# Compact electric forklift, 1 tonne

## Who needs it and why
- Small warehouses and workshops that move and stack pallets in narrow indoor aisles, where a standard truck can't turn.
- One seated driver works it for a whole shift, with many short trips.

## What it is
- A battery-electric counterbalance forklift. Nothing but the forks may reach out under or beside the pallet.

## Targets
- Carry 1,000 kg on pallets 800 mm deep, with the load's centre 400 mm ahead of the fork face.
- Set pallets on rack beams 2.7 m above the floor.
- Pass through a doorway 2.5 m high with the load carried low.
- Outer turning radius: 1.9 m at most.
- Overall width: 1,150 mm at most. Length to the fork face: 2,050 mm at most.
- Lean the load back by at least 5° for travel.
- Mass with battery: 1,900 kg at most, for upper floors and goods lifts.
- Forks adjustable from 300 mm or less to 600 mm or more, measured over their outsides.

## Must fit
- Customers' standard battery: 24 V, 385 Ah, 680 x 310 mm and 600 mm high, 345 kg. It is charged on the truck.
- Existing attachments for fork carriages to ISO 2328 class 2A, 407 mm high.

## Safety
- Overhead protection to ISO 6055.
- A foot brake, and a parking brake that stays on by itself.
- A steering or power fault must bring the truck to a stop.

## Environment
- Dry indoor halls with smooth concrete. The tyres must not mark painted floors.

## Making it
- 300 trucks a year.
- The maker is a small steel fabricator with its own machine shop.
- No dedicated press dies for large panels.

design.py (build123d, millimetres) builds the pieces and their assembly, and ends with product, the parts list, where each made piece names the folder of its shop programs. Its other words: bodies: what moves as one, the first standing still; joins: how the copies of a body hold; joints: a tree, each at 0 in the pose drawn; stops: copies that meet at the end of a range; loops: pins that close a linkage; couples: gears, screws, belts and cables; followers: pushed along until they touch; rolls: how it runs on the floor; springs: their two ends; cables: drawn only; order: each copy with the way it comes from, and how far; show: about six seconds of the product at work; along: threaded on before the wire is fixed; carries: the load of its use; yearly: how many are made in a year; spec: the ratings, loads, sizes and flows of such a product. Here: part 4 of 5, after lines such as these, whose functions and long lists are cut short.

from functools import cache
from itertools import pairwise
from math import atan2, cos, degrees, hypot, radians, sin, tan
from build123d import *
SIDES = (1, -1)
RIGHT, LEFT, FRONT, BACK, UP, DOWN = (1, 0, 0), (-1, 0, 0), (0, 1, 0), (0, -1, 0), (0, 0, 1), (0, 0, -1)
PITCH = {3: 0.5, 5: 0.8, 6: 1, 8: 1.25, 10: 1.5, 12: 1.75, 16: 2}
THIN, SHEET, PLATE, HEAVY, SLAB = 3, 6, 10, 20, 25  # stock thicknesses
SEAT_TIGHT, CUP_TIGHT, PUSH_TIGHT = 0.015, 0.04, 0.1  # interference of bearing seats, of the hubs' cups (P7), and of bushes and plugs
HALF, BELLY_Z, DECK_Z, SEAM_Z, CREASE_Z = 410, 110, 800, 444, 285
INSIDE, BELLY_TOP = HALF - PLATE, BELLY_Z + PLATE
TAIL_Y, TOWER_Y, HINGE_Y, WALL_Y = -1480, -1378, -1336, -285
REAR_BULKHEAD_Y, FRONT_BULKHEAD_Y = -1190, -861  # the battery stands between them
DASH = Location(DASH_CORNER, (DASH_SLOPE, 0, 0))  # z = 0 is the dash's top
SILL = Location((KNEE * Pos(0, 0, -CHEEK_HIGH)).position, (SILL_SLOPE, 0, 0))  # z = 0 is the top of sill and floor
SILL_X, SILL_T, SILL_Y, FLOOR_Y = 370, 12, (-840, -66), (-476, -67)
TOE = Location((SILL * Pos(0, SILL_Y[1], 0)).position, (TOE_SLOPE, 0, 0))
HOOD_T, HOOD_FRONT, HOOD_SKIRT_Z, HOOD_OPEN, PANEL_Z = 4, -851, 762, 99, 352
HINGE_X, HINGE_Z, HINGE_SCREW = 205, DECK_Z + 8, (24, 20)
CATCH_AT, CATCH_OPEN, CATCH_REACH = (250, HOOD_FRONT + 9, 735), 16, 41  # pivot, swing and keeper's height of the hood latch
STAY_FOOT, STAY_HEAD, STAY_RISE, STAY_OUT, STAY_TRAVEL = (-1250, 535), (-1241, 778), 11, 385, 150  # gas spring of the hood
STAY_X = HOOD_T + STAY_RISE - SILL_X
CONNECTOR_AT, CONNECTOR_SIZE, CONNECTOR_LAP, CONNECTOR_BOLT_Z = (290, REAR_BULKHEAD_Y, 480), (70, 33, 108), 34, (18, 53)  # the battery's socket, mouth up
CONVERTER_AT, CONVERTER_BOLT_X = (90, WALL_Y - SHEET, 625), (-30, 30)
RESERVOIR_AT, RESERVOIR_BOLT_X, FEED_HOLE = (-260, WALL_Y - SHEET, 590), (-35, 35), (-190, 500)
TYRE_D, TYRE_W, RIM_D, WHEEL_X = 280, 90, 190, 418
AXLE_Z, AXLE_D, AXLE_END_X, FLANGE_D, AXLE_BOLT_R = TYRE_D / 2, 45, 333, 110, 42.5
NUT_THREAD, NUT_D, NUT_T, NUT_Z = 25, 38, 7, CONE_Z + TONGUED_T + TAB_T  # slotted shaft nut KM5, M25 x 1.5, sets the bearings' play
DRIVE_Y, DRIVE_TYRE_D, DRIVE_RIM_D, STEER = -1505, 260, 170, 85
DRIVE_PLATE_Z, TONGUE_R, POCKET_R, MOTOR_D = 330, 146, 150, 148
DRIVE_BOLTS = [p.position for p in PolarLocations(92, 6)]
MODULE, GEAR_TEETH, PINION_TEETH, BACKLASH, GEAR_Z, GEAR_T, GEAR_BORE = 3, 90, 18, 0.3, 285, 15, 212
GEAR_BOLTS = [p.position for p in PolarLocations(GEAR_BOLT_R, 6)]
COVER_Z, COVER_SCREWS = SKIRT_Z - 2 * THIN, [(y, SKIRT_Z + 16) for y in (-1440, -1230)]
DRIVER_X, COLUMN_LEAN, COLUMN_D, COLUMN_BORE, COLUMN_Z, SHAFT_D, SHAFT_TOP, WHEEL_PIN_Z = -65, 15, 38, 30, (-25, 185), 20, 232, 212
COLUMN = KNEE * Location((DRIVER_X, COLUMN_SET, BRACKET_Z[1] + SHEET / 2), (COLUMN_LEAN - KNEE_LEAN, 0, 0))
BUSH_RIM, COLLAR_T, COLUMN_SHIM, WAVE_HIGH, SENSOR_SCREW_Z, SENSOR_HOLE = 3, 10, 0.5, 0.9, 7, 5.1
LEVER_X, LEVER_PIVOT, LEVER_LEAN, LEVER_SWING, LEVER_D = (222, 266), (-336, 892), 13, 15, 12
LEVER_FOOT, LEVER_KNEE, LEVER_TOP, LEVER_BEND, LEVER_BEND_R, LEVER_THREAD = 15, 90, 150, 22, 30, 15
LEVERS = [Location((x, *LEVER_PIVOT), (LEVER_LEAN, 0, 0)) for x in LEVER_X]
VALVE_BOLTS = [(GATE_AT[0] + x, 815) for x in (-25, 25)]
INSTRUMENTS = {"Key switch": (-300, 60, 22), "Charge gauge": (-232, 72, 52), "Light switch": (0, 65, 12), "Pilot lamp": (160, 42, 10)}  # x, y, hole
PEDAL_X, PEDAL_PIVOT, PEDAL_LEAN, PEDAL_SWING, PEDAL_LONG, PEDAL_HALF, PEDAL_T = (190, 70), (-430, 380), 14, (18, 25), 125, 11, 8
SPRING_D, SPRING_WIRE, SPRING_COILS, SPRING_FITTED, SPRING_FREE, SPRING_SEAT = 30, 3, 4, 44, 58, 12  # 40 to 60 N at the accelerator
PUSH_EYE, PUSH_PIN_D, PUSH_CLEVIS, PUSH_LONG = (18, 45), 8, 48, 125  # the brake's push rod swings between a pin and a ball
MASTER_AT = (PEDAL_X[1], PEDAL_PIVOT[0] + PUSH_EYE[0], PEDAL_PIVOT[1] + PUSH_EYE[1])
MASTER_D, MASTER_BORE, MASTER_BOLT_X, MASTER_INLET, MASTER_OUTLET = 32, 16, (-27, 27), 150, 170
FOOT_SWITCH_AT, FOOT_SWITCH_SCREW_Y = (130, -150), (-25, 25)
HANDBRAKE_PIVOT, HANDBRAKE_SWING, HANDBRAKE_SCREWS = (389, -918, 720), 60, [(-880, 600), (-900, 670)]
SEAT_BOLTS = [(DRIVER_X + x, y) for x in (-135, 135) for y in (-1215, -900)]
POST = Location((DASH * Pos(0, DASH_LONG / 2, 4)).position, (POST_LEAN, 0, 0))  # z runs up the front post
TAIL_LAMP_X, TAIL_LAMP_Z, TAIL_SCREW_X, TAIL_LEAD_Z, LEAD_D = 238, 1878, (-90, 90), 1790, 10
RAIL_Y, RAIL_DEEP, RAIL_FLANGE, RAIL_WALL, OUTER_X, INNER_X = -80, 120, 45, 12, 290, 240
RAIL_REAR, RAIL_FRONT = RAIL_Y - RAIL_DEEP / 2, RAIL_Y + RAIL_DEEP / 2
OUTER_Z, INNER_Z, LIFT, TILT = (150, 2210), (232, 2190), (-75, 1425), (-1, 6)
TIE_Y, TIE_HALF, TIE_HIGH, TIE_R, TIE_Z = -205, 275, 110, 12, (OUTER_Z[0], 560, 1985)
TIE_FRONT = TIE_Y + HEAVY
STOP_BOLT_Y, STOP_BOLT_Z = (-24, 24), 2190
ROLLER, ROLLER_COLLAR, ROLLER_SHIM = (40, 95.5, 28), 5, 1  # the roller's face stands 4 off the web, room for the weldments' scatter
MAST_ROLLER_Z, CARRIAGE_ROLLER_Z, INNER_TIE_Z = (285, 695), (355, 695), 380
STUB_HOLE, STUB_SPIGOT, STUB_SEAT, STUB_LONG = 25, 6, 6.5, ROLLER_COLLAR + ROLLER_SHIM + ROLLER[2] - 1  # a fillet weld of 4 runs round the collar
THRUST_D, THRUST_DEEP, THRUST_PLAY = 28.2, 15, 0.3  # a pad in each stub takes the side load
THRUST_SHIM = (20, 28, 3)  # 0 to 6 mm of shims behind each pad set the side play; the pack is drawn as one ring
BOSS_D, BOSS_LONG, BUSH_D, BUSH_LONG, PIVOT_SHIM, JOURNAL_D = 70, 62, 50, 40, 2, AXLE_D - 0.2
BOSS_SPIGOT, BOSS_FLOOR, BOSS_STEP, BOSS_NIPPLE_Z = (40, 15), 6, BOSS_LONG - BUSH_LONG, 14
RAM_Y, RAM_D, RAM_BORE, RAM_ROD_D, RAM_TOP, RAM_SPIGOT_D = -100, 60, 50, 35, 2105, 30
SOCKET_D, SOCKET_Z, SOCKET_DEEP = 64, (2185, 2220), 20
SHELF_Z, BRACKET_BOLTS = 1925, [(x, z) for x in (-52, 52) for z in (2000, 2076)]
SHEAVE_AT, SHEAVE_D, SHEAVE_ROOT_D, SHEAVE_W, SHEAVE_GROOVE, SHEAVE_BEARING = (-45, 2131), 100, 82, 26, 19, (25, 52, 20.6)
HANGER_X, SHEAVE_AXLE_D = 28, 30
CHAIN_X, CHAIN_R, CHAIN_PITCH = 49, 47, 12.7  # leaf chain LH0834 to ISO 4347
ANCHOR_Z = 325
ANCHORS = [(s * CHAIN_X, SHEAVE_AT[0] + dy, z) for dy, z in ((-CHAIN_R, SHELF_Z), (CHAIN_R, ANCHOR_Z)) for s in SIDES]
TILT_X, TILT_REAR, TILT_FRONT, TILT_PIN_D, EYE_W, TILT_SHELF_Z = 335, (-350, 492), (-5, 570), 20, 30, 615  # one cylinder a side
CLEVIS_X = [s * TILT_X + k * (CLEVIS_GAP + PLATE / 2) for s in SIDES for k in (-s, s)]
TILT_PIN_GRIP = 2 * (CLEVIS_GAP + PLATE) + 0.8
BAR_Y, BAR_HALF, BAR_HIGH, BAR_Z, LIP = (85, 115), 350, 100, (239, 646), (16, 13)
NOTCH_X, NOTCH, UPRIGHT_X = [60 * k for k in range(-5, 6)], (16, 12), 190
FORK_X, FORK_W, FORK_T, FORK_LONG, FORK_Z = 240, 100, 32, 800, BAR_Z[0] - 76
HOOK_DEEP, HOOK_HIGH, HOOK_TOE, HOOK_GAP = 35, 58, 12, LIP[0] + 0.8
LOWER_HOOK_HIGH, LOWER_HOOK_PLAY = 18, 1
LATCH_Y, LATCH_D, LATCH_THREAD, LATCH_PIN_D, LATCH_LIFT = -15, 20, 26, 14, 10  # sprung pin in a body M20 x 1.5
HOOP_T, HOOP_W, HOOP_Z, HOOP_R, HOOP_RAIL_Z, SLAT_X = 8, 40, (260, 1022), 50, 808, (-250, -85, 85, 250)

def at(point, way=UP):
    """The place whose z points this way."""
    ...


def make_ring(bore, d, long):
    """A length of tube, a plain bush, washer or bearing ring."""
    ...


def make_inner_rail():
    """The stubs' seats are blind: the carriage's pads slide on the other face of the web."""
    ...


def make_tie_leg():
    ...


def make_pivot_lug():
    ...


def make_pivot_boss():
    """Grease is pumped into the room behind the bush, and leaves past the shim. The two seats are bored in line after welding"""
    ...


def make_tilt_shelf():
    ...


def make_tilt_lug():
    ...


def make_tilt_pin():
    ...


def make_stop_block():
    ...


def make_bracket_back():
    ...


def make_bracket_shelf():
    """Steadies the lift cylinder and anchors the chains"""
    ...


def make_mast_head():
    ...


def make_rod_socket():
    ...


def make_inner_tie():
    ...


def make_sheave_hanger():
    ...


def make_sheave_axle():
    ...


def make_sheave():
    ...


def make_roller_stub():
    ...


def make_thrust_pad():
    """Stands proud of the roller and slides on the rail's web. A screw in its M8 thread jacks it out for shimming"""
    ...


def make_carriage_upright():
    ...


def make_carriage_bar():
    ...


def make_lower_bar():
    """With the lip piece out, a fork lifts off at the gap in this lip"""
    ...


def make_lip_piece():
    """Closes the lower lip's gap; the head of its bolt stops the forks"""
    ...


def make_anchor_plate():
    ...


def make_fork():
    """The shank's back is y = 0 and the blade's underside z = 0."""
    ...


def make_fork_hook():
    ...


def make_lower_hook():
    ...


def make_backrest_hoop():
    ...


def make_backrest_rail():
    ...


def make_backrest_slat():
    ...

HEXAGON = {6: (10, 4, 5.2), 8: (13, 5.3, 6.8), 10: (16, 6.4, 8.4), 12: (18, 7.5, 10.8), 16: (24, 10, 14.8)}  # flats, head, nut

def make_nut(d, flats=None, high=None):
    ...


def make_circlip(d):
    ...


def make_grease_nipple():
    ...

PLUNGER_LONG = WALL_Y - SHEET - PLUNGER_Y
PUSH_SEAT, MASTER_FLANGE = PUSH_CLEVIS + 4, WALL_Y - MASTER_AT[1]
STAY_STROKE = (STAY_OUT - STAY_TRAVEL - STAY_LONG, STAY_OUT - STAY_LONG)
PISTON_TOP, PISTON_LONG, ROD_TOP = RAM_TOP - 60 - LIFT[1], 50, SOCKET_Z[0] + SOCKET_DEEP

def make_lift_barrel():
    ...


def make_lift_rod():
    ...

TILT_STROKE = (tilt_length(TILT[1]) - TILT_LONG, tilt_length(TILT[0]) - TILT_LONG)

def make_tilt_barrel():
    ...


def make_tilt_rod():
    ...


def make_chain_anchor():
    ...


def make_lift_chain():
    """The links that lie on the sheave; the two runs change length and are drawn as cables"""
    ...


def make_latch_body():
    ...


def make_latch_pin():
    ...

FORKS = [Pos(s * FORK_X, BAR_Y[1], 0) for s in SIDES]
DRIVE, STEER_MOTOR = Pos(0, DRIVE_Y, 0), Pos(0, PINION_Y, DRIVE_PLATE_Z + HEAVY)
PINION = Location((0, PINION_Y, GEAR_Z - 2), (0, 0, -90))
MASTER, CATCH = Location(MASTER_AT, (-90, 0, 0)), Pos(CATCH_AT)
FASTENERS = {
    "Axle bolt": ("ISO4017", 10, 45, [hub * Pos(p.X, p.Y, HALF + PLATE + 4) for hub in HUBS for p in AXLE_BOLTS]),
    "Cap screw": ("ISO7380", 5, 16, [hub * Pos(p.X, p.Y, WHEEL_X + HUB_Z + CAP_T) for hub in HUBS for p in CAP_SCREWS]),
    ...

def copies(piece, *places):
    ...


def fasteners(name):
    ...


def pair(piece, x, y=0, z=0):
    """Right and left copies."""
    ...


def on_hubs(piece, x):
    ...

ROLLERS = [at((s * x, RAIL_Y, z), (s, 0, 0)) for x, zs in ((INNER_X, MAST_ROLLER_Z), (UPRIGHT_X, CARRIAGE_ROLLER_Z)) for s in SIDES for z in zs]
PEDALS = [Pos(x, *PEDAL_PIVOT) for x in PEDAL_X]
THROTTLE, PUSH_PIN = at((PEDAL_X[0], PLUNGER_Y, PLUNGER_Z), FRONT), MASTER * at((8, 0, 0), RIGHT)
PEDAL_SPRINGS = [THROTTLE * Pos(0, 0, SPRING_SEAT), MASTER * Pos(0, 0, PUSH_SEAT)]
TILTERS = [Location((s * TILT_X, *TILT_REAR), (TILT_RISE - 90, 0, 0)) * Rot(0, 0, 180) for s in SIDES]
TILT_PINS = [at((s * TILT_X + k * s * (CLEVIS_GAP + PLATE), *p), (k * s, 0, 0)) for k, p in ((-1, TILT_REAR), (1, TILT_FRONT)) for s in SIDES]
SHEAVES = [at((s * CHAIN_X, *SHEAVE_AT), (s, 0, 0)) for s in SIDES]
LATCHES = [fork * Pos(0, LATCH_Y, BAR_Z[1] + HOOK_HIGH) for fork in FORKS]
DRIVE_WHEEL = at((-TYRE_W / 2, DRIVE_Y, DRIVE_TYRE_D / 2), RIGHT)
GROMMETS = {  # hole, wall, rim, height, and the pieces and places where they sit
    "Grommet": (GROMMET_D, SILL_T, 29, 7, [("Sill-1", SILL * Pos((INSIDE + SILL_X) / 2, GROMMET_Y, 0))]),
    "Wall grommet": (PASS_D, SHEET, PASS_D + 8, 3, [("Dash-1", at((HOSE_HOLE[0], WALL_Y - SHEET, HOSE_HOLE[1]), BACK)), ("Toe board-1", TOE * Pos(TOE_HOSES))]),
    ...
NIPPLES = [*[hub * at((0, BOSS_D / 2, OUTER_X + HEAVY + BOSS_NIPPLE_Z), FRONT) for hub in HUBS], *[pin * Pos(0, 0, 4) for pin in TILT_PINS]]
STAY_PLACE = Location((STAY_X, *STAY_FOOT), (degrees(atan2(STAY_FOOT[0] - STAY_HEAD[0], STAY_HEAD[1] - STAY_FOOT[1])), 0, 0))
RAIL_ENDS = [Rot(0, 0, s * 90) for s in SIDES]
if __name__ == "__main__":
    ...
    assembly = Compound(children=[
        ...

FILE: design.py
        *copies(make_tie_leg(), *[Pos(s * (TIE_HALF - HEAVY / 2), (TIE_FRONT + RAIL_REAR) / 2, z) for z in TIE_Z for s in SIDES]),  # Tie leg
        *pair(make_pivot_lug(), OUTER_X + HEAVY / 2, 0, AXLE_Z),  # Pivot lug
        *on_hubs(make_pivot_boss(), OUTER_X + HEAVY),  # Pivot boss
        *on_hubs(make_ring(AXLE_D, BUSH_D + PUSH_TIGHT, BUSH_LONG), OUTER_X + HEAVY + BOSS_STEP),  # Pivot bush
        *on_hubs(make_ring(AXLE_D, 55, PIVOT_SHIM), INSIDE - SLAB - PIVOT_SHIM),  # Pivot shim
        *copies(make_tilt_shelf(), *[Location((s * OUTER_X, 0, TILT_SHELF_Z + SLAB / 2), (0, 90 - 90 * s, 0)) for s in SIDES]),  # Tilt shelf

        *copies(make_tilt_lug(), *[Pos(x, *TILT_FRONT) for x in CLEVIS_X]),  # Tilt lug
        *copies(make_stop_block(), *[Pos(s * OUTER_X, RAIL_Y, STOP_BOLT_Z) * end for s, end in zip(SIDES, RAIL_ENDS)]),  # Stop block
        Pos(0, 0, 0) * make_bracket_back(),  # Bracket back
        Pos(0, 0, SHELF_Z) * make_bracket_shelf(),  # Bracket shelf
        *copies(make_inner_rail(), *[Pos(s * INNER_X, RAIL_Y, INNER_Z[0]) * end for s, end in zip(SIDES, RAIL_ENDS)]),  # Inner rail
        Pos(0, 0, INNER_Z[1]) * make_mast_head(),  # Mast head
        Pos(0, RAM_Y, SOCKET_Z[0]) * make_rod_socket(),  # Rod socket
        Pos(0, RAIL_REAR - PLATE / 2, INNER_TIE_Z) * make_inner_tie(),  # Inner tie
        *pair(make_sheave_hanger(), HANGER_X, *SHEAVE_AT),  # Sheave hanger
        at((0, *SHEAVE_AT), RIGHT) * make_sheave_axle(),  # Sheave axle
        *copies(make_sheave(), *SHEAVES),  # Sheave
        *copies(make_ring(SHEAVE_BEARING[0], 34, SHEAVE_BEARING[2]), *[p * Pos(0, 0, -SHEAVE_BEARING[2] / 2) for p in SHEAVES]),  # Sheave bearing inner
        *copies(make_ring(34.1, *SHEAVE_BEARING[1:]), *[p * Pos(0, 0, -SHEAVE_BEARING[2] / 2) for p in SHEAVES]),  # Sheave bearing outer
        *copies(make_circlip(25), *[p * Pos(0, 0, SHEAVE_BEARING[2] / 2 + 0.05) for p in SHEAVES]),  # Sheave circlip
        *pair(make_lift_chain(), CHAIN_X, *SHEAVE_AT),  # Lift chain
        *copies(make_chain_anchor(), *[Pos(a) for a in ANCHORS]),  # Chain anchor
        *copies(make_nut(12), *[at((x, y, z + dz), way) for dz, way in ((HEAVY, UP), (0, DOWN)) for x, y, z in ANCHORS]),  # Anchor nut
        *copies(make_roller_stub(), *ROLLERS),  # Roller stub
        *copies(make_ring(ROLLER[0] + 0.1, 50, ROLLER_SHIM), *[p * Pos(0, 0, ROLLER_COLLAR) for p in ROLLERS]),  # Roller shim
        *copies(make_ring(*ROLLER), *[p * Pos(0, 0, ROLLER_COLLAR + ROLLER_SHIM) for p in ROLLERS]),  # Roller
        *copies(make_ring(*THRUST_SHIM), *[p * Pos(0, 0, STUB_LONG - THRUST_DEEP) for p in ROLLERS]),  # Pad shim
        *copies(make_thrust_pad(), *[p * Pos(0, 0, STUB_LONG) for p in ROLLERS]),  # Thrust pad
        Pos(0, RAM_Y, 0) * make_lift_barrel(),  # Lift barrel
        Pos(0, RAM_Y, OUTER_Z[0] - SLAB - 3) * make_ring(10.5, 40, 3),  # Foot washer
        Pos(0, RAM_Y, 0) * make_lift_rod(),  # Lift rod
        *copies(make_tilt_barrel(), *TILTERS),  # Tilt barrel
        *copies(make_tilt_rod(), *TILTERS),  # Tilt rod
        *copies(make_tilt_pin(), *TILT_PINS),  # Tilt pin
        *copies(make_circlip(TILT_PIN_D), *[p * Pos(0, 0, -TILT_PIN_GRIP - 1.25) for p in TILT_PINS]),  # Pin circlip
        *copies(make_grease_nipple(), *NIPPLES),  # Grease nipple
        *pair(make_carriage_upright(), UPRIGHT_X - HEAVY / 2),  # Carriage upright
        Pos(0, BAR_Y[1], BAR_Z[1]) * make_carriage_bar(),  # Carriage bar
        Location((0, BAR_Y[1], BAR_Z[0]), (0, 180, 0)) * make_lower_bar(),  # Lower bar
        Location((0, BAR_Y[1], BAR_Z[0]), (0, 180, 0)) * make_lip_piece(),  # Lip piece
        Pos(0, 0, ANCHOR_Z) * make_anchor_plate(),  # Anchor plate
        *pair(make_fork(), FORK_X, BAR_Y[1], FORK_Z),  # Fork
        *pair(make_fork_hook(), FORK_X, BAR_Y[1], BAR_Z[1]),  # Fork hook
        *copies(make_lower_hook(), *[fork * Location((0, 0, BAR_Z[0] - LOWER_HOOK_PLAY), (0, 180, 0)) for fork in FORKS]),  # Lower hook
        *copies(make_latch_body(), *LATCHES),  # Latch body
        *copies(make_latch_pin(), *LATCHES),  # Latch pin
        Pos(0, 0, 0) * make_backrest_hoop(),  # Backrest hoop
        Pos(0, sum(BAR_Y) / 2, HOOP_RAIL_Z) * make_backrest_rail(),  # Backrest rail
        *copies(make_backrest_slat(), *[Pos(x, sum(BAR_Y) / 2, HOOP_RAIL_Z + SHEET) for x in SLAT_X]),  # Backrest slat
        *fasteners("Axle bolt"),  # Axle bolt
        *fasteners("Cap screw"),  # Cap screw
        *fasteners("Wheel bolt"),  # Wheel bolt
        *fasteners("Drive bolt"),  # Drive bolt
        *fasteners("Gear bolt"),  # Gear bolt
        *fasteners("Motor bolt"),  # Motor bolt
        *fasteners("Pinion bolt"),  # Pinion bolt
        *fasteners("Weight bolt"),  # Weight bolt
        *fasteners("Plug screw"),  # Plug screw
        *fasteners("Cover screw"),  # Cover screw
        *fasteners("Pump bolt"),  # Pump bolt
        *fasteners("Controller bolt"),  # Controller bolt
        *fasteners("Socket bolt"),  # Socket bolt
        *fasteners("Clamp bolt"),  # Clamp bolt
        *fasteners("Converter bolt"),  # Converter bolt
        *fasteners("Reservoir bolt"),  # Reservoir bolt
        *fasteners("Wall bolt"),  # Wall bolt
        *fasteners("Plunger bolt"),  # Plunger bolt
        *fasteners("Toe screw"),  # Toe screw
        *fasteners("Latch screw"),  # Latch screw
        *fasteners("Gate screw"),  # Gate screw
        *fasteners("Knee screw"),  # Knee screw
        *fasteners("Column screw"),  # Column screw
        *fasteners("Floor screw"),  # Floor screw
        *fasteners("Switch screw"),  # Switch screw
        *fasteners("Panel screw"),  # Panel screw
        *fasteners("Handbrake screw"),  # Handbrake screw
        *fasteners("Hinge screw"),  # Hinge screw
        *fasteners("Seat bolt"),  # Seat bolt
        *fasteners("Back bolt"),  # Back bolt
        *fasteners("Recliner bolt"),  # Recliner bolt
        *fasteners("Guard bolt"),  # Guard bolt
        *fasteners("Dash bolt"),  # Dash bolt
        *fasteners("Lamp bolt"),  # Lamp bolt
        *fasteners("Tail screw"),  # Tail screw
        *fasteners("Signal screw"),  # Signal screw
        *fasteners("Stop bolt"),  # Stop bolt
        *fasteners("Bracket bolt"),  # Bracket bolt
        *fasteners("Rod bolt"),  # Rod bolt
        *fasteners("Foot bolt"),  # Foot bolt
        *fasteners("Fork stop"),  # Fork stop
        *fasteners("Backrest bolt"),  # Backrest bolt
    ])

YELLOW, DARK = "#f9b300 paint", "#262d3d paint"
S235, S355, IRON, ALLOY = "mild steel S235", "structural steel S355", "cast iron", "alloy steel 42CrMo4"


def made(material, finish, *names):
    return {name: {"folder": name.lower().replace(" ", "_"), "material": material, "finish": finish} for name in names}


def bought(what, finish, material, grams, *threads, **more):
    return {"bought": what, "finish": finish, "material": material, "grams": grams, "threads": list(threads), **more}


def male(d, start, end, pitch=None):
    return {"male": True, "d": d, "pitch": pitch or PITCH[d], "from": list(start), "to": list(end)}

def female(d, start, end, pitch=None):
    return {**male(d, start, end, pitch), "male": False}


def sunk(d, points, way, deep):
    """Tapped holes of a bought part."""
    return [female(d, p, Vector(p) + Vector(way) * deep) for p in points]

def instrument(name, what, finish):
    """A dash instrument and its nut."""
    d = INSTRUMENTS[name][2]
    return {name: bought(what, finish, "brass", 2 * d, male(d, (0, 0, -1), (0, 0, -40), 1)),
            f"{name} nut": bought(f"{what}, its nut", ZINC, "brass", d / 2, female(d, (0, 0, 0), (0, 0, 5), 1))}


def each(name, *numbers):
    return [f"{name}-{k}" for k in numbers]


def every(name, count=None):
    return each(name, *range(1, (count or len(FASTENERS[name][3])) + 1))


def put(names, way=UP, travel=100, **more):
    return {"put": [names] if isinstance(names, str) else names, "from": list(Vector(way).normalized()), "travel": travel, **more}


def lead(names, *path):
    return {"put": [names] if isinstance(names, str) else names, "path": [list(move) for move in path]}


def first(*names):
    return {"put": list(names)}


def group(name, *steps):
    return {"group": name, "steps": list(steps)}


def screwed(name, *numbers):
    """One step for each way that these fasteners go in."""
    _, _, long, places = FASTENERS[name]
    ways = {}
    for k in numbers or range(1, len(places) + 1):
        ways.setdefault(tuple(round(v, 6) for v in z_of(places[k - 1])), []).append(f"{name}-{k}")
    return [put(names, way, long + 5) for way, names in ways.items()]


def z_of(place):
    return place.z_axis.direction


def hinge(name, on, moves, point, axis=RIGHT, **more):
    return {"name": name, "type": "hinge", "on": on, "moves": moves, "at": list(point), "axis": list(axis), **more}


def slide(name, on, moves, point, axis, span, **more):
    return {**hinge(name, on, moves, point, axis, **more), "type": "slide", "range": list(span)}


def cable(d, *stations, finish="black rubber"):
    """Each station is a body, a point and a direction; the body may be left off for the chassis."""
    return {"d": d, "finish": finish, "through": [[s[0] if len(s) == 3 else "chassis", list(s[-2]), list(s[-1])] for s in stations]}


def lifted(stroke):
    return {"lift": stroke, "right sheave": degrees(stroke / CHAIN_R), "left sheave": degrees(stroke / CHAIN_R)}


def snapped(*pieces):
    """One step for each grommet that sits in these pieces."""
    return [put(f"{name}-{k}", z_of(place), wall + 5) for name, (_, wall, _, _, seats) in GROMMETS.items() for k, (piece, place) in enumerate(seats, 1) if piece in pieces]


def joined(how, *pairs):
    return [[a, b, how] for a, others in pairs for b in others.split(", ")]


# The controller compares the two channels of the hand wheel's sensor with the drive unit's angle; on a fault, or without current, the spring brake stops the truck
DRIVE_UNIT = "vertical drive unit 24 V AC 2 kW, 25:1, with spring-applied brake, encoder, slewing bearing with absolute angle sensor and non-marking wheel 260 x 90"
STEER_UNIT = "steering gear motor 24 V 400 W, 60 rpm, 50 Nm, with encoder, shaft 18 with key"
VALVE_UNIT = "monoblock valve, two spring-centred spools with pump switches, lowering regulator and relief valve, G3/8, 160 bar"
LIFT_UNIT = "single-acting hydraulic cylinder 50/35 x 1500 with hose-burst valve, 180 bar"
TILT_UNIT = "double-acting hydraulic cylinder 40/25 x 52 with port restrictors, eyes for 20 mm pins, 180 bar"
HANDBRAKE_UNIT = "over-centre handbrake lever for two cables"
STAY_UNIT = "gas spring 8/18 with ball sockets and studs M6, 385 long, stroke 150, 400 N"
LATCH_UNIT, CATCH_UNIT = "sprung fork latch M20x1.5, pin 14, travel 10", "spring-loaded hood latch with keeper, steel, 2500 N"
FORK_UNIT = "forged and tempered fork arm 100 x 32 x 800 with welded hooks, ISO 2328 class 2A, tested to ISO 2330"
SEAT_UNIT = "fork-truck seat with lap belt, on slide rails, vinyl on a steel pan"
EMERGENCY_UNIT = "emergency stop for a 22 mm hole, mushroom 40, twist release, one opening contact"
THROTTLE_UNIT, MASTER_UNIT = "plunger throttle sensor 0 to 5 V, 15 mm", "flanged brake master cylinder 16 x 20 for a remote reservoir, with ball-ended push rod M8 and stop-light switch"
HINGE_UNIT, LAMP_UNIT, MIRROR_UNIT = "heavy steel hinge 70 x 60 x 3", "LED head lamp 12 V 10 W, steel foot tapped M8", "rear-view mirror 225 x 135, steel foot tapped M8"
WHEEL_BEARING, HUB_UNIT = "inner wheel bearing, taper roller, 35 x 72 x 18.25, ISO 355 3DB", "outer wheel bearing, taper roller, 30 x 62 x 17.25, ISO 355 3DB"
CONNECTOR_UNIT = "two-pole traction connector 350 A with detent contacts, plug and socket"
SHEAVE_UNIT = "double-row ball bearing 3205-2RS, 25 x 52 x 20.6"
BLACK, STEEL, ZINC, CREAM = "#17181c plastic", "steel", "zinc steel", "#e2dcbc rubber"
PIECES = {
    **made(S235, YELLOW, "Side plate", "Belly plate", "Rear bulkhead", "Front bulkhead", "Battery stop", "Weight plate", "Deck", "Dash", "Toe board", "Pedal lug", "Sill", "Floor ledge", "Slot lid", "Gear skirt"),
    **made(S355, YELLOW, "Drive plate", "Axle arm", "Clevis plate"),
    **made(IRON, YELLOW, "Lower weight", "Upper weight"),
    **made(S235, DARK, "Fender", "Battery panel", "Hood", "Floor", "Floor rib", "Gear cover", "Battery clamp", "Knee panel", "Column bracket", "Column plate", "Column tube", "Pedal pad",
           "Guard foot", "Rear post", "Guard tube", "Tail bracket", "Mirror tab",
           "Backrest hoop", "Backrest rail", "Backrest slat"),
    **made(S355, DARK, "Outer rail", "Mast foot", "Pivot lug", "Pivot boss", "Tilt shelf", "Tilt lug", "Stop block", "Bracket back", "Bracket shelf", "Inner rail", "Mast head",
           "Rod socket", "Inner tie", "Sheave hanger", "Sheave axle", "Roller stub", "Carriage upright", "Carriage bar", "Lower bar", "Lip piece", "Anchor plate",
           "Mast tie", "Tie leg", "Pedal arm", "Lamp bracket", "Rear tube", "Roof bar", "Roof front", "Roof strap"),
    **made("acetal (POM)", BLACK, "Thrust pad"),
    **made("ductile iron", DARK, "Front wheel"),
    **made(ALLOY, "blackened steel", "Stub axle", "Pinion", "Tilt pin"),
    **made("steel C45", "blackened steel", "Ring gear", "Sheave"),
    **made(S235, ZINC, "Hub cap", "Steering shaft"),
    **made("stainless steel 304", "stainless steel", "Gate plate"),
    **made(ALLOY, "chrome", "Lift lever", "Tilt lever"),
    **made("spring steel", STEEL, "Pedal spring"),
    **made(ALLOY, "blackened steel", "Weight washer"),
    **{name: {"bought": f"{standard} M{d}x{long}"} for name, (standard, d, long, _) in FASTENERS.items()},
    "Anchor nut": {"bought": "ISO4032 M12"}, "Stalk screw": {"bought": "ISO4026 M6x20"}, "Sensor screw": {"bought": "ISO4026 M5x10"},
    "Lever nut": {"bought": "ISO4035 M12"}, "Lock nut": {"bought": "ISO7040 M8"}, "Stud nut": {"bought": "ISO4032 M6"}, "Clinch nut": {"bought": "CLINCH M5"},
    "Stop pin": bought("hardened dowel pin 12 m6 x 60, steel, ISO 8734", STEEL, "hardened steel, 60 HRC", 53),
    "Wheel pin": bought("spring pin ISO 8752 6 x 60", "blackened steel", "spring steel", 8),  # spring pins are drawn solid, at their fitted size
    "Collar pin": bought("spring pin ISO 8752 4 x 30", "blackened steel", "spring steel", 2),
    "Weight pin": bought("spring pin ISO 8752 20 x 60", "blackened steel", "spring steel", 90),
    "Grease nipple": bought("straight cone-head grease nipple, thread M6 x 1", ZINC, STEEL, 3, male(6, (0, 0, 0), (0, 0, -5.5))),
    "Cable tie": bought("cable tie 3.6 x 200", BLACK, "PA6", 1, flexible=True),
    "Wave washer": bought("wave spring washer 20 x 28 x 0.3, for 20 mm shaft, 40 N", STEEL, "spring steel", 0.7, flexible=True),
    **{name: bought(f"shim ring {size}, steel, DIN 988", STEEL, STEEL, grams)
       for name, size, grams in (("Stud shim", "6 x 12 x 1", 0.7), ("Column shim", "20 x 28 x 0.5", 1.2), ("Roller shim", "40 x 50 x 1", 5.5), ("Pivot shim", "45 x 55 x 2", 12))},
    "Pad shim": bought("pack of shim rings 20 x 28 x 3, from rings of 0.2 to 2, steel, DIN 988", STEEL, STEEL, 7),
    "Pinion washer": bought("shaft end washer 6.4 x 25 x 2", ZINC, STEEL, 7),
    "Sheave circlip": bought("retaining ring for a 25 mm shaft, 1.2 thick", "blackened steel", "spring steel", 2, flexible=True),
    "Pin circlip": bought("retaining ring for a 20 mm shaft, 1.2 thick", "blackened steel", "spring steel", 1.3, flexible=True),
    "Clevis circlip": {"bought": "DIN6799 6"},
    "Tongued washer": bought("hardened tongued washer for a 25 mm spindle, 42 x 3", STEEL, "hardened steel", 21),
    "Tab washer": bought("tab washer MB5, DIN 5406, 25 x 42 x 1.25", STEEL, STEEL, 6),
    "Axle nut": bought("slotted shaft nut KM5, DIN 981, M25x1.5, 38 x 7", ZINC, STEEL, 30, female(NUT_THREAD, (0, 0, 0), (0, 0, NUT_T), 1.5)),
    "Pedal screw": bought("shoulder screw 10 x 10, M8, ISO 7379, 12.9", "blackened steel", "alloy steel 12.9", 20, male(8, (0, 0, -2.8), (0, 0, -13))),
    "Drum brake": bought("self-adjusting hydraulic drum brake 160 x 28 with bleed screw and parking lever, on its backplate", "dark grey paint", STEEL, 1800),
    "Front tyre": bought("non-marking solid press-on tyre 280 x 90 on a steel band, free bore 189.6", CREAM, "polyurethane on steel", 5500),  # drawn stretched onto the rim
    "Drive tyre": bought(DRIVE_UNIT, CREAM, "polyurethane on steel", 5000),
    "Wheel bearing inner": bought(WHEEL_BEARING, STEEL, "bearing steel", 220), "Wheel bearing outer": bought(WHEEL_BEARING, STEEL, "bearing steel", 110),
    "Hub bearing inner": bought(HUB_UNIT, STEEL, "bearing steel", 154), "Hub bearing outer": bought(HUB_UNIT, STEEL, "bearing steel", 76),
    "Hub seal": bought("rotary shaft seal 45 x 72 x 8, type AS, NBR", "black rubber", "rubber NBR", 35),
    "Sheave bearing inner": bought(SHEAVE_UNIT, STEEL, "bearing steel", 60), "Sheave bearing outer": bought(SHEAVE_UNIT, STEEL, "bearing steel", 120),
    "Roller": bought("sealed mast roller bearing 40 x 95.5 x 28", STEEL, "bearing steel", 1200),
    "Pivot bush": bought("wrapped bush 45 x 50 x 40", "bronze", "bronze", 115),
    "Column bush": bought("flanged bush 20 x 30 x 20, acetal", BLACK, "acetal (POM)", 14),
    "Drive motor": bought(DRIVE_UNIT, "black paint", STEEL, 33000, *sunk(10, [(p.X, p.Y, DRIVE_PLATE_Z) for p in DRIVE_BOLTS], DOWN, 22)),
    "Drive gearbox": bought(DRIVE_UNIT, "black paint", IRON, 32000, *sunk(8, [(p.X, p.Y, GEAR_Z) for p in GEAR_BOLTS], DOWN, 16)),
    "Drive wheel": bought(DRIVE_UNIT, "black paint", IRON, 8000),
    "Steering motor": bought(STEER_UNIT, "black paint", STEEL, 5500),
    "Steering motor shaft": bought(STEER_UNIT, STEEL, STEEL, 400, female(6, (0, 0, 0.5), (0, 0, 18))),
    "Battery": bought("lead-acid traction battery 24 V 385 Ah in a steel case, with leads", "dark grey paint", STEEL, 345000),
    "Battery socket": bought(CONNECTOR_UNIT, "red plastic", "PC", 380), "Battery plug": bought(CONNECTOR_UNIT, "red plastic", "PC", 380),
    "Battery grommet": bought("slit rubber cable bush for an open notch 80 x 40, wall 10", "black rubber", "rubber", 60),
    "Pump unit": bought("hydraulic power pack 24 V 2.8 kW, 6 l/min, 160 bar, with 5 l tank and filter", "dark grey paint", STEEL, 26000),
    "Controller": bought("truck control panel 24 V: AC traction, pump and steering controllers, main contactor and 250 A fuse", "aluminium", "aluminium", 7000),
    "Converter": bought("fuse and junction box with DC converter 24 V to 12 V 10 A", BLACK, "aluminium", 450, *sunk(6, [(x, 0, 0) for x in CONVERTER_BOLT_X], BACK, 14)),
    "Valve": bought(VALVE_UNIT, "black paint", IRON, 4500, *sunk(10, [(x, WALL_Y - SHEET, z) for x, z in VALVE_BOLTS], BACK, 18)),
    "Lever socket": bought(VALVE_UNIT, "black paint", STEEL, 70, female(LEVER_D, (0, 0, LEVER_FOOT + LEVER_THREAD), (0, 0, LEVER_FOOT - 3))),
    "Lever knob": bought("tapered knob 28 x 60, brass insert M12", BLACK, "bakelite", 35, female(LEVER_D, (0, 0, -LEVER_THREAD), (0, 0, 3))),
    **instrument("Key switch", "key switch 24 V 10 A, M22", "chrome"), **instrument("Charge gauge", "battery charge gauge 24 V, 52 mm", BLACK),
    **instrument("Light switch", "toggle switch 24 V 10 A, M12", "chrome"), **instrument("Pilot lamp", "LED pilot lamp 24 V, M10", "#a01020 plastic"),
    "Steering sensor": bought("two-channel contactless steering angle sensor 5 V, cap for a 38 mm column", "black paint", "aluminium", 110,
                              female(5, (24, 0, SENSOR_SCREW_Z), (COLUMN_D / 2 + 0.2, 0, SENSOR_SCREW_Z))),
    "Magnet collar": bought("sensor magnet collar 20 x 32 x 10, cross hole 4", "aluminium", "aluminium", 15),
    "Steering wheel": bought("truck steering wheel 196 with spinner knob, steel hub, bore 20", "#23262e plastic", "PA6", 700),
    "Stalk switch": bought("column switch 24 V with direction and light stalks and horn push", BLACK, "PA6", 550, female(6, (0, 40, 0), (0, COLUMN_D / 2 + 0.5, 0))),
    "Emergency stop": bought(EMERGENCY_UNIT, "red plastic", "PA6", 28, male(22, (0, 0, -0.5), (0, 0, -13), 1.5)),
    "Emergency stop nut": bought(EMERGENCY_UNIT, "grey plastic", "PA6", 4, female(22, (0, 0, 0), (0, 0, 6), 1.5)),
    "Emergency stop contacts": bought(EMERGENCY_UNIT, "grey plastic", "PA6", 17),
    "Horn": bought("disc horn 12 V 30 W, 90 mm, stud M8", "black paint", STEEL, 250, male(8, (0, 0, 0), (0, 0, -16))),
    "Throttle sensor": bought(THROTTLE_UNIT, "aluminium", "aluminium", 150, female(8, (0, 0, PLUNGER_LONG), (0, 0, PLUNGER_LONG - 12))),
    "Throttle rod": bought(THROTTLE_UNIT, ZINC, STEEL, 30, male(8, (0, 0, 8), (0, 0, 24))),
    "Master cylinder": bought(MASTER_UNIT, "aluminium", "aluminium", 260, *sunk(8, [(x, 0, MASTER_FLANGE) for x in MASTER_BOLT_X], UP, PLATE)),
    "Master piston": bought(MASTER_UNIT, STEEL, STEEL, 35),
    "Brake rod": bought(MASTER_UNIT, ZINC, STEEL, 40, male(8, (0, 0, PUSH_CLEVIS - 14), (0, 0, PUSH_SEAT + 12))),
    "Brake clevis": bought("clevis DIN 71752 G 8 x 32, M8", ZINC, STEEL, 54, female(8, (0, 0, PUSH_CLEVIS), (0, 0, PUSH_CLEVIS - 16))),
    "Clevis pin": bought("grooved pin with head for a clevis of 8", ZINC, STEEL, 9),
    "Spring seat": bought("spring seat 30, tapped M8", ZINC, STEEL, 32, female(8, (0, 0, PUSH_CLEVIS), (0, 0, PUSH_SEAT + 4))),
    "Reservoir": bought("remote brake fluid reservoir 0.1 l with screw cap, inserts M6", "white plastic", "PP", 160, *sunk(6, [(x, 0, 0) for x in RESERVOIR_BOLT_X], BACK, 12)),
    "Pedal rubber": bought("fine-ribbed rubber matting 3 mm, 60 x 72", "#262d3d rubber", "rubber NBR", 15),
    **{f"Hood {name}": bought(CATCH_UNIT, ZINC, STEEL, grams) for name, grams in (("latch base", 85), ("latch hook", 130), ("keeper", 35))},
    "Rod button": bought("hardened thrust pad 32, M8", "blackened steel", "hardened steel", 80, female(8, (0, 0, SPRING_SEAT + 4), (0, 0, 8))),
    "Foot switch": bought("foot switch 24 V 10 A with cord grip", "#e0c890 plastic", "ABS", 200, *sunk(6, [(0, y, 0) for y in FOOT_SWITCH_SCREW_Y], UP, 15)),
    "Handbrake frame": bought(HANDBRAKE_UNIT, "black paint", STEEL, 1400, *sunk(8, [(SILL_X, *p) for p in HANDBRAKE_SCREWS], RIGHT, 8)),
    "Handbrake lever": bought(HANDBRAKE_UNIT, "black paint", STEEL, 350), "Handbrake grip": bought(HANDBRAKE_UNIT, "#66748c plastic", "PA6", 70),
    **{name: bought(f"snap-in rubber cable bush, hole {d}, wall {wall}", "black rubber", "rubber", d / 4) for name, (d, wall, *_) in GROMMETS.items()},
    "Gas spring tube": bought(STAY_UNIT, "black paint", STEEL, 125), "Gas spring rod": bought(STAY_UNIT, "chrome", "steel, hard chromed", 88),
    "Gas spring stud": bought(STAY_UNIT, ZINC, STEEL, 9, male(6, (0, 0, 0), (0, 0, -12.5))),
    "Hinge fixed leaf": bought(HINGE_UNIT, DARK, STEEL, 90), "Hinge moving leaf": bought(HINGE_UNIT, DARK, STEEL, 60),
    "Belt buckle": bought(SEAT_UNIT, "#c01818 plastic", STEEL, 100),
    "Seat": bought(SEAT_UNIT, "#1b1c22 plastic", STEEL, 9000, *sunk(8, [(x, y, DECK_Z) for x, y in SEAT_BOLTS], UP, 20),
                   *sunk(8, [p.position for p in FASTENERS["Back bolt"][3]], -z_of(FASTENERS["Back bolt"][3][0]), 20),
                   *[female(12, p.position, p.position - z_of(p) * 24) for p in FASTENERS["Recliner bolt"][3]]),
    "Tube plug": bought("ribbed tube plug 50 x 30", DARK, "HDPE", 12),  # its ribs are drawn pressed flat
    "Tail lamp": bought("LED rear lamp 12 V 5 W: turn, stop and reversing", "#d41c10 plastic", "PC", 220, *sunk(5, [(x, 0, 0) for x in TAIL_SCREW_X], BACK, 15)),
    "Head lamp": bought(LAMP_UNIT, "#23262e plastic", "PA6", 400, female(8, (0, 0, 0), (0, 0, 14))), "Head lamp lens": bought(LAMP_UNIT, "clear", "PC", 50),
    "Turn signal": bought("LED turn signal 12 V 2 W", "#c8401c plastic", "PC", 45),
    "Mirror": bought(MIRROR_UNIT, BLACK, "PP", 250, female(8, (0, 0, 0), (0, 0, -14))), "Mirror glass": bought(MIRROR_UNIT, "#e4eef0 paint", "glass", 180),
    "Foot washer": bought("shaft end washer 10.5 x 40 x 3", ZINC, STEEL, 27),
    "Lift barrel": bought(LIFT_UNIT, DARK, STEEL, 16000, female(10, (0, 0, OUTER_Z[0] - SLAB + 1), (0, 0, OUTER_Z[0]))),
    "Lift rod": bought(LIFT_UNIT, "chrome", "steel, hard chromed", 12500, female(12, (0, 0, ROD_TOP), (0, 0, ROD_TOP - 25))),
    "Tilt barrel": bought(TILT_UNIT, DARK, STEEL, 2000), "Tilt rod": bought(TILT_UNIT, "chrome", "steel, hard chromed", 1300),
    "Lift chain": bought("leaf chain LH0834, 33 kN, 159 pitches", "blackened steel", STEEL, 180),  # the grams are those of the links on the sheave
    "Chain anchor": bought("leaf chain anchor M12 for LH0834, with pin", ZINC, STEEL, 130, male(12, (0, 0, 45), (0, 0, -42))),
    "Fork": bought(FORK_UNIT, DARK, ALLOY, 30200), "Lower hook": bought(FORK_UNIT, DARK, S355, 650),
    "Fork hook": bought(FORK_UNIT, DARK, S355, 1620, female(LATCH_D, (0, LATCH_Y, HOOK_HIGH), (0, LATCH_Y, HOOK_HIGH - LATCH_THREAD - 3), 1.5)),
    "Latch body": bought(LATCH_UNIT, ZINC, STEEL, 35, male(LATCH_D, (0, 0, -1), (0, 0, -LATCH_THREAD), 1.5)), "Latch pin": bought(LATCH_UNIT, "black", STEEL, 110),
}

OUTWARD = list(zip((1, 2), (RIGHT, LEFT)))
HANDS = {1: "right", 2: "left"}
ROLLER_PARTS = ("Roller stub", "Roller shim", "Roller", "Pad shim", "Thrust pad")
BODIES = {
    "chassis": each("Side plate", 1, 2),
    "mast": [*every("Outer rail", 2), "Mast foot-1", *every("Mast tie", 3), *every("Tie leg", 6), *every("Pivot lug", 2), *every("Pivot boss", 2), *every("Pivot bush", 2), *every("Tilt shelf", 2),
             *every("Tilt lug", 4), *every("Stop block", 2), *every("Stop bolt"), "Bracket back-1", "Bracket shelf-1", *every("Bracket bolt"), "Lift barrel-1", "Foot washer-1", "Foot bolt-1",
             *each("Chain anchor", 1, 2), *each("Anchor nut", 1, 2, 5, 6), *each("Tilt pin", 3, 4), *each("Pin circlip", 3, 4), *each("Grease nipple", 1, 2, 5, 6)],
    "inner mast": [*every("Inner rail", 2), "Mast head-1", "Rod socket-1", "Inner tie-1", *every("Sheave hanger", 2), "Sheave axle-1", *every("Sheave bearing inner", 2),
                   *every("Sheave circlip", 2), *every("Lift chain", 2), *[f"{name}-{k}" for name in ROLLER_PARTS for k in range(1, 5)], "Lift rod-1", "Rod bolt-1"],
    "carriage": [*every("Carriage upright", 2), "Carriage bar-1", "Lower bar-1", "Lip piece-1", "Anchor plate-1", *[f"{name}-{k}" for name in ROLLER_PARTS for k in range(5, 9)],
                 *each("Chain anchor", 3, 4), *each("Anchor nut", 3, 4, 7, 8), "Fork stop-1", "Backrest hoop-1", "Backrest rail-1", *every("Backrest slat", 4), *every("Backrest bolt")],
    "drive unit": ["Drive gearbox-1", "Ring gear-1", "Stop pin-1", *every("Gear bolt")],
    "drive wheel": ["Drive wheel-1", "Drive tyre-1"],
    "pinion": ["Steering motor shaft-1", "Pinion-1", "Pinion washer-1", "Pinion bolt-1"],
    "steering wheel": ["Steering shaft-1", "Steering wheel-1", "Wheel pin-1", "Magnet collar-1", "Collar pin-1"],
    "lift lever": ["Lever socket-1", "Lever nut-1", "Lift lever-1", "Lever knob-1"],
    "tilt lever": ["Lever socket-2", "Lever nut-2", "Tilt lever-1", "Lever knob-2"],
    "accelerator": ["Pedal arm-1", "Pedal pad-1", "Pedal rubber-1"], "throttle rod": ["Throttle rod-1", "Rod button-1"],
    "brake pedal": ["Pedal arm-2", "Pedal pad-2", "Pedal rubber-2"], "master piston": ["Master piston-1"],
    "brake rod": ["Brake rod-1", "Spring seat-1", "Brake clevis-1", "Clevis pin-1", "Clevis circlip-1"],
    "handbrake": ["Handbrake lever-1", "Handbrake grip-1"],
    "hood latch": ["Hood latch hook-1"],
    "battery plug": ["Battery plug-1"],
    "hood": ["Hood-1", "Seat-1", "Belt buckle-1", *every("Seat bolt"), *every("Back bolt"), *every("Recliner bolt"), *every("Hinge moving leaf", 2), *every("Hinge screw", 4),
             *each("Clinch nut", *range(5, 11)), "Hood keeper-1", *every("Latch screw", 2), "Gas spring stud-2", "Stud nut-2"],
    "gas spring rod": ["Gas spring rod-1"], "gas spring tube": ["Gas spring tube-1"],
}

JOINTS = [
    hinge("tilt", "chassis", "mast", (0, 0, AXLE_Z), range=list(TILT), holds_by=["Tilt rod-1", "Tilt barrel-1"]),
    slide("lift", "mast", "inner mast", (0, RAM_Y, RAM_TOP), UP, LIFT, holds_by=["Lift rod-1", "Lift barrel-1"]),
    slide("carriage", "inner mast", "carriage", (0, RAIL_Y, CARRIAGE_ROLLER_Z[0]), UP, LIFT),
    hinge("steering motor", "chassis", "pinion", PINION.position, UP, range=[s * STEER * GEAR_TEETH / PINION_TEETH for s in (-1, 1)]),
    hinge("steer", "chassis", "drive unit", DRIVE.position, UP, range=[-STEER, STEER]),
    hinge("drive wheel", "drive unit", "drive wheel", DRIVE_WHEEL.position),
    hinge("steering wheel", "chassis", "steering wheel", COLUMN.position, z_of(COLUMN), holds_by=["Wave washer-1", "Steering wheel-1"]),
    hinge("handbrake", "chassis", "handbrake", HANDBRAKE_PIVOT, range=[0, HANDBRAKE_SWING], holds_by=["Handbrake lever-1", "Handbrake frame-1"]),
    hinge("hood latch", "chassis", "hood latch", CATCH_AT, LEFT, range=[0, CATCH_OPEN], holds_by="hand"),  # the spring inside it shuts it
    hinge("hood", "chassis", "hood", (0, HINGE_Y, HINGE_Z), range=[0, HOOD_OPEN], after={"hood latch": CATCH_OPEN}, holds_by=["Gas spring tube-1", "Gas spring rod-1"]),
    slide("battery plug", "chassis", "battery plug", Vector(CONNECTOR_AT) + Vector(0, -CONNECTOR_SIZE[1] / 2, CONNECTOR_SIZE[2]), UP, (0, CONNECTOR_LAP - 4), comes_out=True,
          holds_by=["Battery plug-1", "Battery socket-1"]),
    hinge("gas spring foot", "chassis", "gas spring rod", STAY_PLACE.position),  # ball joints at both ends, which turn in one plane
    slide("gas spring", "gas spring rod", "gas spring tube", STAY_PLACE.position, z_of(STAY_PLACE), STAY_STROKE),
]
STOPS = [("lift", LIFT[0], "Lift rod-1", "Lift barrel-1"), ("lift", LIFT[1], "Lift rod-1", "Lift barrel-1"), ("steer", -STEER, "Stop pin-1", "Drive plate-1"),
         ("steer", STEER, "Stop pin-1", "Drive plate-1"), ("hood", 0, "Hood-1", "Battery panel-1"), ("hood", HOOD_OPEN, "Hood-1", "Rear post-1"),
         ("tilt", TILT[0], "Tilt rod-1", "Tilt barrel-1"), ("tilt", TILT[1], "Tilt rod-1", "Tilt barrel-1"), ("battery plug", 0, "Battery plug-1", "Battery socket-1")]
COUPLES = [{"follows": "carriage", "drive": "lift", "ratio": 1, "cable": True},  # by the two leaf chains
           {"follows": "steer", "drive": "steering motor", "ratio": -PINION_TEETH / GEAR_TEETH, "between": ["Ring gear-1", "Pinion-1"]}]
LOOPS = [{"between": ["gas spring tube", "hood"], "at": [STAY_X, *STAY_HEAD], "axis": list(RIGHT)},
         {"between": ["brake rod", "master piston"], "type": "ball", "at": list((MASTER * Pos(0, 0, PUSH_LONG)).position), "axis": list(RIGHT)}]
for (k, hand), s in zip(HANDS.items(), SIDES):
    inward, outward = -FORK_X + FORK_W / 2 + HEXAGON[8][0] / 2, BAR_HALF - FORK_X - FORK_W / 2
    BODIES |= {
        f"{hand} wheel": [f"Front wheel-{k}", f"Front tyre-{k}", f"Wheel bearing outer-{k}", f"Hub bearing outer-{k}", f"Hub seal-{k}", f"Hub cap-{k}",
                          *[f"{name}-{3 * k - j}" for name in ("Cap screw", "Wheel bolt") for j in range(3)]],
        f"{hand} sheave": [f"Sheave-{k}", f"Sheave bearing outer-{k}"],
        f"{hand} tilt barrel": [f"Tilt barrel-{k}"], f"{hand} tilt rod": [f"Tilt rod-{k}"],
        f"{hand} fork": [f"Fork-{k}", f"Fork hook-{k}", f"Lower hook-{k}", f"Latch body-{k}"], f"{hand} latch": [f"Latch pin-{k}"],
    }
    JOINTS += [
        hinge(f"{hand} wheel", "chassis", f"{hand} wheel", (s * WHEEL_X, 0, AXLE_Z)),
        hinge(f"{hand} sheave", "inner mast", f"{hand} sheave", SHEAVES[k - 1].position),
        hinge(f"{hand} tilt barrel", "chassis", f"{hand} tilt barrel", TILTERS[k - 1].position),
        slide(f"{hand} tilt rod", f"{hand} tilt barrel", f"{hand} tilt rod", TILTERS[k - 1].position, z_of(TILTERS[k - 1]), TILT_STROKE),
        slide(f"{hand} fork", "carriage", f"{hand} fork", (s * FORK_X, BAR_Y[1], BAR_Z[1]), (s, 0, 0), (inward, outward), after={f"{hand} latch": LATCH_LIFT},
              holds_by=[f"Latch pin-{k}", "Carriage bar-1"]),
        slide(f"{hand} latch", f"{hand} fork", f"{hand} latch", LATCHES[k - 1].position, UP, (0, LATCH_LIFT), holds_by="hand"),
    ]
    STOPS += [(f"{hand} fork", inward, f"Lower hook-{k}", "Fork stop-1"), (f"{hand} fork", outward, f"Fork-{k}", "Backrest hoop-1")]
    LOOPS += [{"between": [f"{hand} tilt rod", "mast"], "at": [s * TILT_X, *TILT_FRONT], "axis": list(RIGHT)}]
for k, (lever, place) in enumerate(zip(("lift lever", "tilt lever"), LEVERS), 1):
    JOINTS += [hinge(lever, "chassis", lever, place.position, range=[-LEVER_SWING, LEVER_SWING], holds_by=[f"Lever socket-{k}", "Valve-1"])]  # the spool's spring centres it
    STOPS += [(lever, s * LEVER_SWING, f"{lever.capitalize()}-1", "Gate plate-1") for s in SIDES]
for k, (pedal, swing) in enumerate(zip(("accelerator", "brake pedal"), PEDAL_SWING), 1):
    JOINTS += [hinge(pedal, "chassis", pedal, PEDALS[k - 1].position, LEFT, range=[0, swing], holds_by="hand")]  # a foot works it, and the spring returns it
    STOPS += [(pedal, angle, f"Pedal arm-{k}", "Toe board-1") for angle in (0, swing)]
JOINTS += [slide("throttle rod", "chassis", "throttle rod", THROTTLE.position, FRONT, (-0.5, 15.5)), hinge("brake rod", "brake pedal", "brake rod", MASTER_AT),
           slide("master piston", "chassis", "master piston", (MASTER * Pos(0, 0, PUSH_LONG)).position, FRONT, (-1, 21))]
FOLLOWERS = [{"joint": "throttle rod", "between": ["Rod button-1", "Pedal arm-1"], "toward": -1}]
SPRINGS = [{"copy": f"Pedal spring-{k}", "from": [rod, list(place.position)], "to": ["chassis", list((place * Pos(0, 0, SPRING_FITTED)).position)]}
           for k, (rod, place) in enumerate(zip(("throttle rod", "brake rod"), PEDAL_SPRINGS), 1)]

JOINS = [
    *joined("weld", ("Belly plate-1", "Side plate-1, Side plate-2, Front bulkhead-1, Rear bulkhead-1, Dash-1, Battery stop-1, Battery stop-2"), ("Rear bulkhead-1", "Battery stop-3, Battery stop-4"),
            *[(f"Side plate-{k}", f"Front bulkhead-1, Rear bulkhead-1, Weight plate-{k}, Drive plate-1, Deck-1, Dash-1, Axle arm-{k}, Toe board-1, Sill-{k}, Fender-{k}") for k in HANDS],
            ("Drive plate-1", "Rear bulkhead-1, Weight plate-1, Weight plate-2, Slot lid-1, Gear skirt-1"), ("Floor-1", ", ".join(every("Floor rib", 3))), ("Deck-1", "Weight plate-1, Weight plate-2"),
            ("Dash-1", "Axle arm-1, Axle arm-2, Toe board-1, Pedal lug-1, Pedal lug-2, " + ", ".join(every("Clevis plate", 4))),
            ("Toe board-1", "Pedal lug-1, Pedal lug-2, " + ", ".join(every("Clevis plate", 4))),
            ("Column plate-1", "Column bracket-1, Column tube-1"), ("Mast head-1", "Rod socket-1"), *[(f"Sheave hanger-{k}", "Mast head-1, Sheave axle-1") for k in HANDS],
            ("Bracket back-1", "Bracket shelf-1"), ("Mast foot-1", "Mast tie-1"), ("Backrest hoop-1", "Backrest rail-1"),
            *[(f"Mast tie-{k}", f"Tie leg-{2 * k - 1}, Tie leg-{2 * k}") for k in range(1, 4)],
            *[(f"Backrest slat-{k}", "Backrest hoop-1, Backrest rail-1") for k in range(1, 5)],
            *[(f"Roof bar-{k}", "Rear tube-1, Roof front-1, Roof strap-1, Roof strap-2, Roof strap-3") for k in range(1, 7)],
            ("Roof bar-6", "Guard tube-1, Mirror tab-1"), ("Roof bar-1", "Guard tube-2")),
    *[join for k in HANDS for join in (
        *joined("weld", (f"Sill-{k}", f"Floor ledge-{k}"), (f"Pedal arm-{k}", f"Pedal pad-{k}"), (f"Rear post-{k}", f"Guard foot-{k}"), ("Rear tube-1", f"Tail bracket-{k}"),
                (f"Guard tube-{k}", f"Rear tube-1, Rear post-{k}, Guard foot-{k + 2}, Lamp bracket-{k}"),
                (f"Outer rail-{k}", f"Mast foot-1, Tie leg-{k}, Tie leg-{k + 2}, Tie leg-{k + 4}, Pivot lug-{k}, Tilt shelf-{k}"), (f"Pivot lug-{k}", f"Pivot boss-{k}"),
                (f"Tilt shelf-{k}", f"Tilt lug-{2 * k - 1}, Tilt lug-{2 * k}"), (f"Inner rail-{k}", f"Mast head-1, Inner tie-1, Roller stub-{2 * k - 1}, Roller stub-{2 * k}"),
                (f"Carriage upright-{k}", f"Carriage bar-1, Lower bar-1, Anchor plate-1, Roller stub-{2 * k + 3}, Roller stub-{2 * k + 4}")),
        *joined("glue", (f"Pedal pad-{k}", f"Pedal rubber-{k}")), *joined("tie", (f"Rear post-{k}", f"Cable tie-{2 * k - 1}, Cable tie-{2 * k}")),
        *joined("press", (f"Front wheel-{k}", f"Front tyre-{k}, Wheel bearing outer-{k}, Hub bearing outer-{k}, Hub seal-{k}"), (f"Pivot boss-{k}", f"Pivot bush-{k}"),
                (f"Sheave-{k}", f"Sheave bearing outer-{k}"), ("Column tube-1", f"Column bush-{k}"), (f"Guard tube-{k}", f"Tube plug-{k}")))],
    *joined("press", *[(f"Roller stub-{k}", f"Roller-{k}, Thrust pad-{k}") for k in range(1, 9)], ("Ring gear-1", "Stop pin-1"),
            ("Lower weight-1", "Weight pin-1, Weight pin-2"), ("Upper weight-1", "Weight pin-3, Weight pin-4"),
            ("Wheel pin-1", "Steering shaft-1, Steering wheel-1"), ("Collar pin-1", "Steering shaft-1, Magnet collar-1"),
            ("Knee panel-1", ", ".join(every("Clinch nut", 4))), ("Hood-1", ", ".join(each("Clinch nut", *range(5, 11)))), ("Battery panel-1", ", ".join(each("Clinch nut", *range(11, 15))))),
    *[[piece, f"{name}-{k}", "snap"] for name, (*_, seats) in GROMMETS.items() for k, (piece, _) in enumerate(seats, 1)],
    *joined("rests", ("Battery-1", "Belly plate-1")), *joined("clamp", ("Battery grommet-1", "Rear bulkhead-1")),
]

COLUMN_UP, DASH_UP, SILL_UP, POST_UP = (z_of(place) for place in (COLUMN, DASH, SILL, POST))
CHASSIS_STEPS = [
    first("Belly plate-1"), put(every("Battery stop", 2)), put("Side plate-1", RIGHT), put("Side plate-2", LEFT), put("Front bulkhead-1", travel=600), put("Rear bulkhead-1", travel=800),
    put(each("Battery stop", 3, 4), travel=400),
    put(every("Weight plate", 2), travel=750), put("Drive plate-1", DOWN, 300), put("Slot lid-1"), put("Gear skirt-1", DOWN, 250), put("Deck-1"), put("Dash-1", FRONT, 500), put(every("Axle arm", 2), FRONT, 400),
    lead(every("Clevis plate", 4), (0, -200, 0), (0, 0, 200)),
    group("toe board", first("Toe board-1"), put(every("Pedal lug", 2), DOWN)), lead("@toe board", (TOE * Pos(0, -200, 0)).position - TOE.position, (0, 0, 300)),
    *[step for k, way in OUTWARD for step in (put(f"Sill-{k}", SILL_UP), put(f"Floor ledge-{k}", SILL_UP), put(f"Fender-{k}", way))],
    *snapped("Dash-1", "Toe board-1", "Deck-1", "Rear bulkhead-1", "Front bulkhead-1", "Drive plate-1"), lead(every("Toe screw"), z_of(TOE) * 15, (0, -250, 0)),
]
DRIVE_STEPS = [
    group("drive", first("Drive motor-1", "Drive gearbox-1", "Drive wheel-1", "Drive tyre-1"), put("Ring gear-1", travel=340), put("Stop pin-1"), *screwed("Gear bolt")),
    lead(["Steering motor-1", "Steering motor shaft-1"], (0, 0, 90), (0, -400, 0)), lead(every("Motor bolt"), (0, 0, 270), (0, -400, 0)),
    put("@drive", DOWN, 590), lead(every("Drive bolt"), (0, 0, 380), (0, -400, 0)), put("Pinion-1", DOWN, 200), put("Pinion washer-1", DOWN, 200), *screwed("Pinion bolt"),
    put("Gear cover-1", DOWN, 250, turn={"at": [0, REAR_BULKHEAD_Y - 1, COVER_Z], "axis": list(RIGHT), "angle": 85}), *screwed("Cover screw"),
    put("Controller-1", travel=320), *screwed("Controller bolt"), put("Battery socket-1", travel=330), *screwed("Socket bolt"), put("Pump unit-1", travel=500), *screwed("Pump bolt"),
    *[group(f"weight {k}", first(f"{name} weight-1"), put(each("Weight pin", 2 * k - 1, 2 * k), FRONT, 40)) for k, name in enumerate(("Lower", "Upper"), 1)],
    put("@weight 1", BACK, 300), *[lead(every(name, 2), (0, 60, 0), (0, 0, -150)) for name in ("Weight washer", "Weight bolt")], put("@weight 2", BACK, 300),
    *[lead(each(name, *range(3, 9)), (0, 180, 0), (0, 0, 500)) for name in ("Weight washer", "Weight bolt")], *screwed("Plug screw"),
]
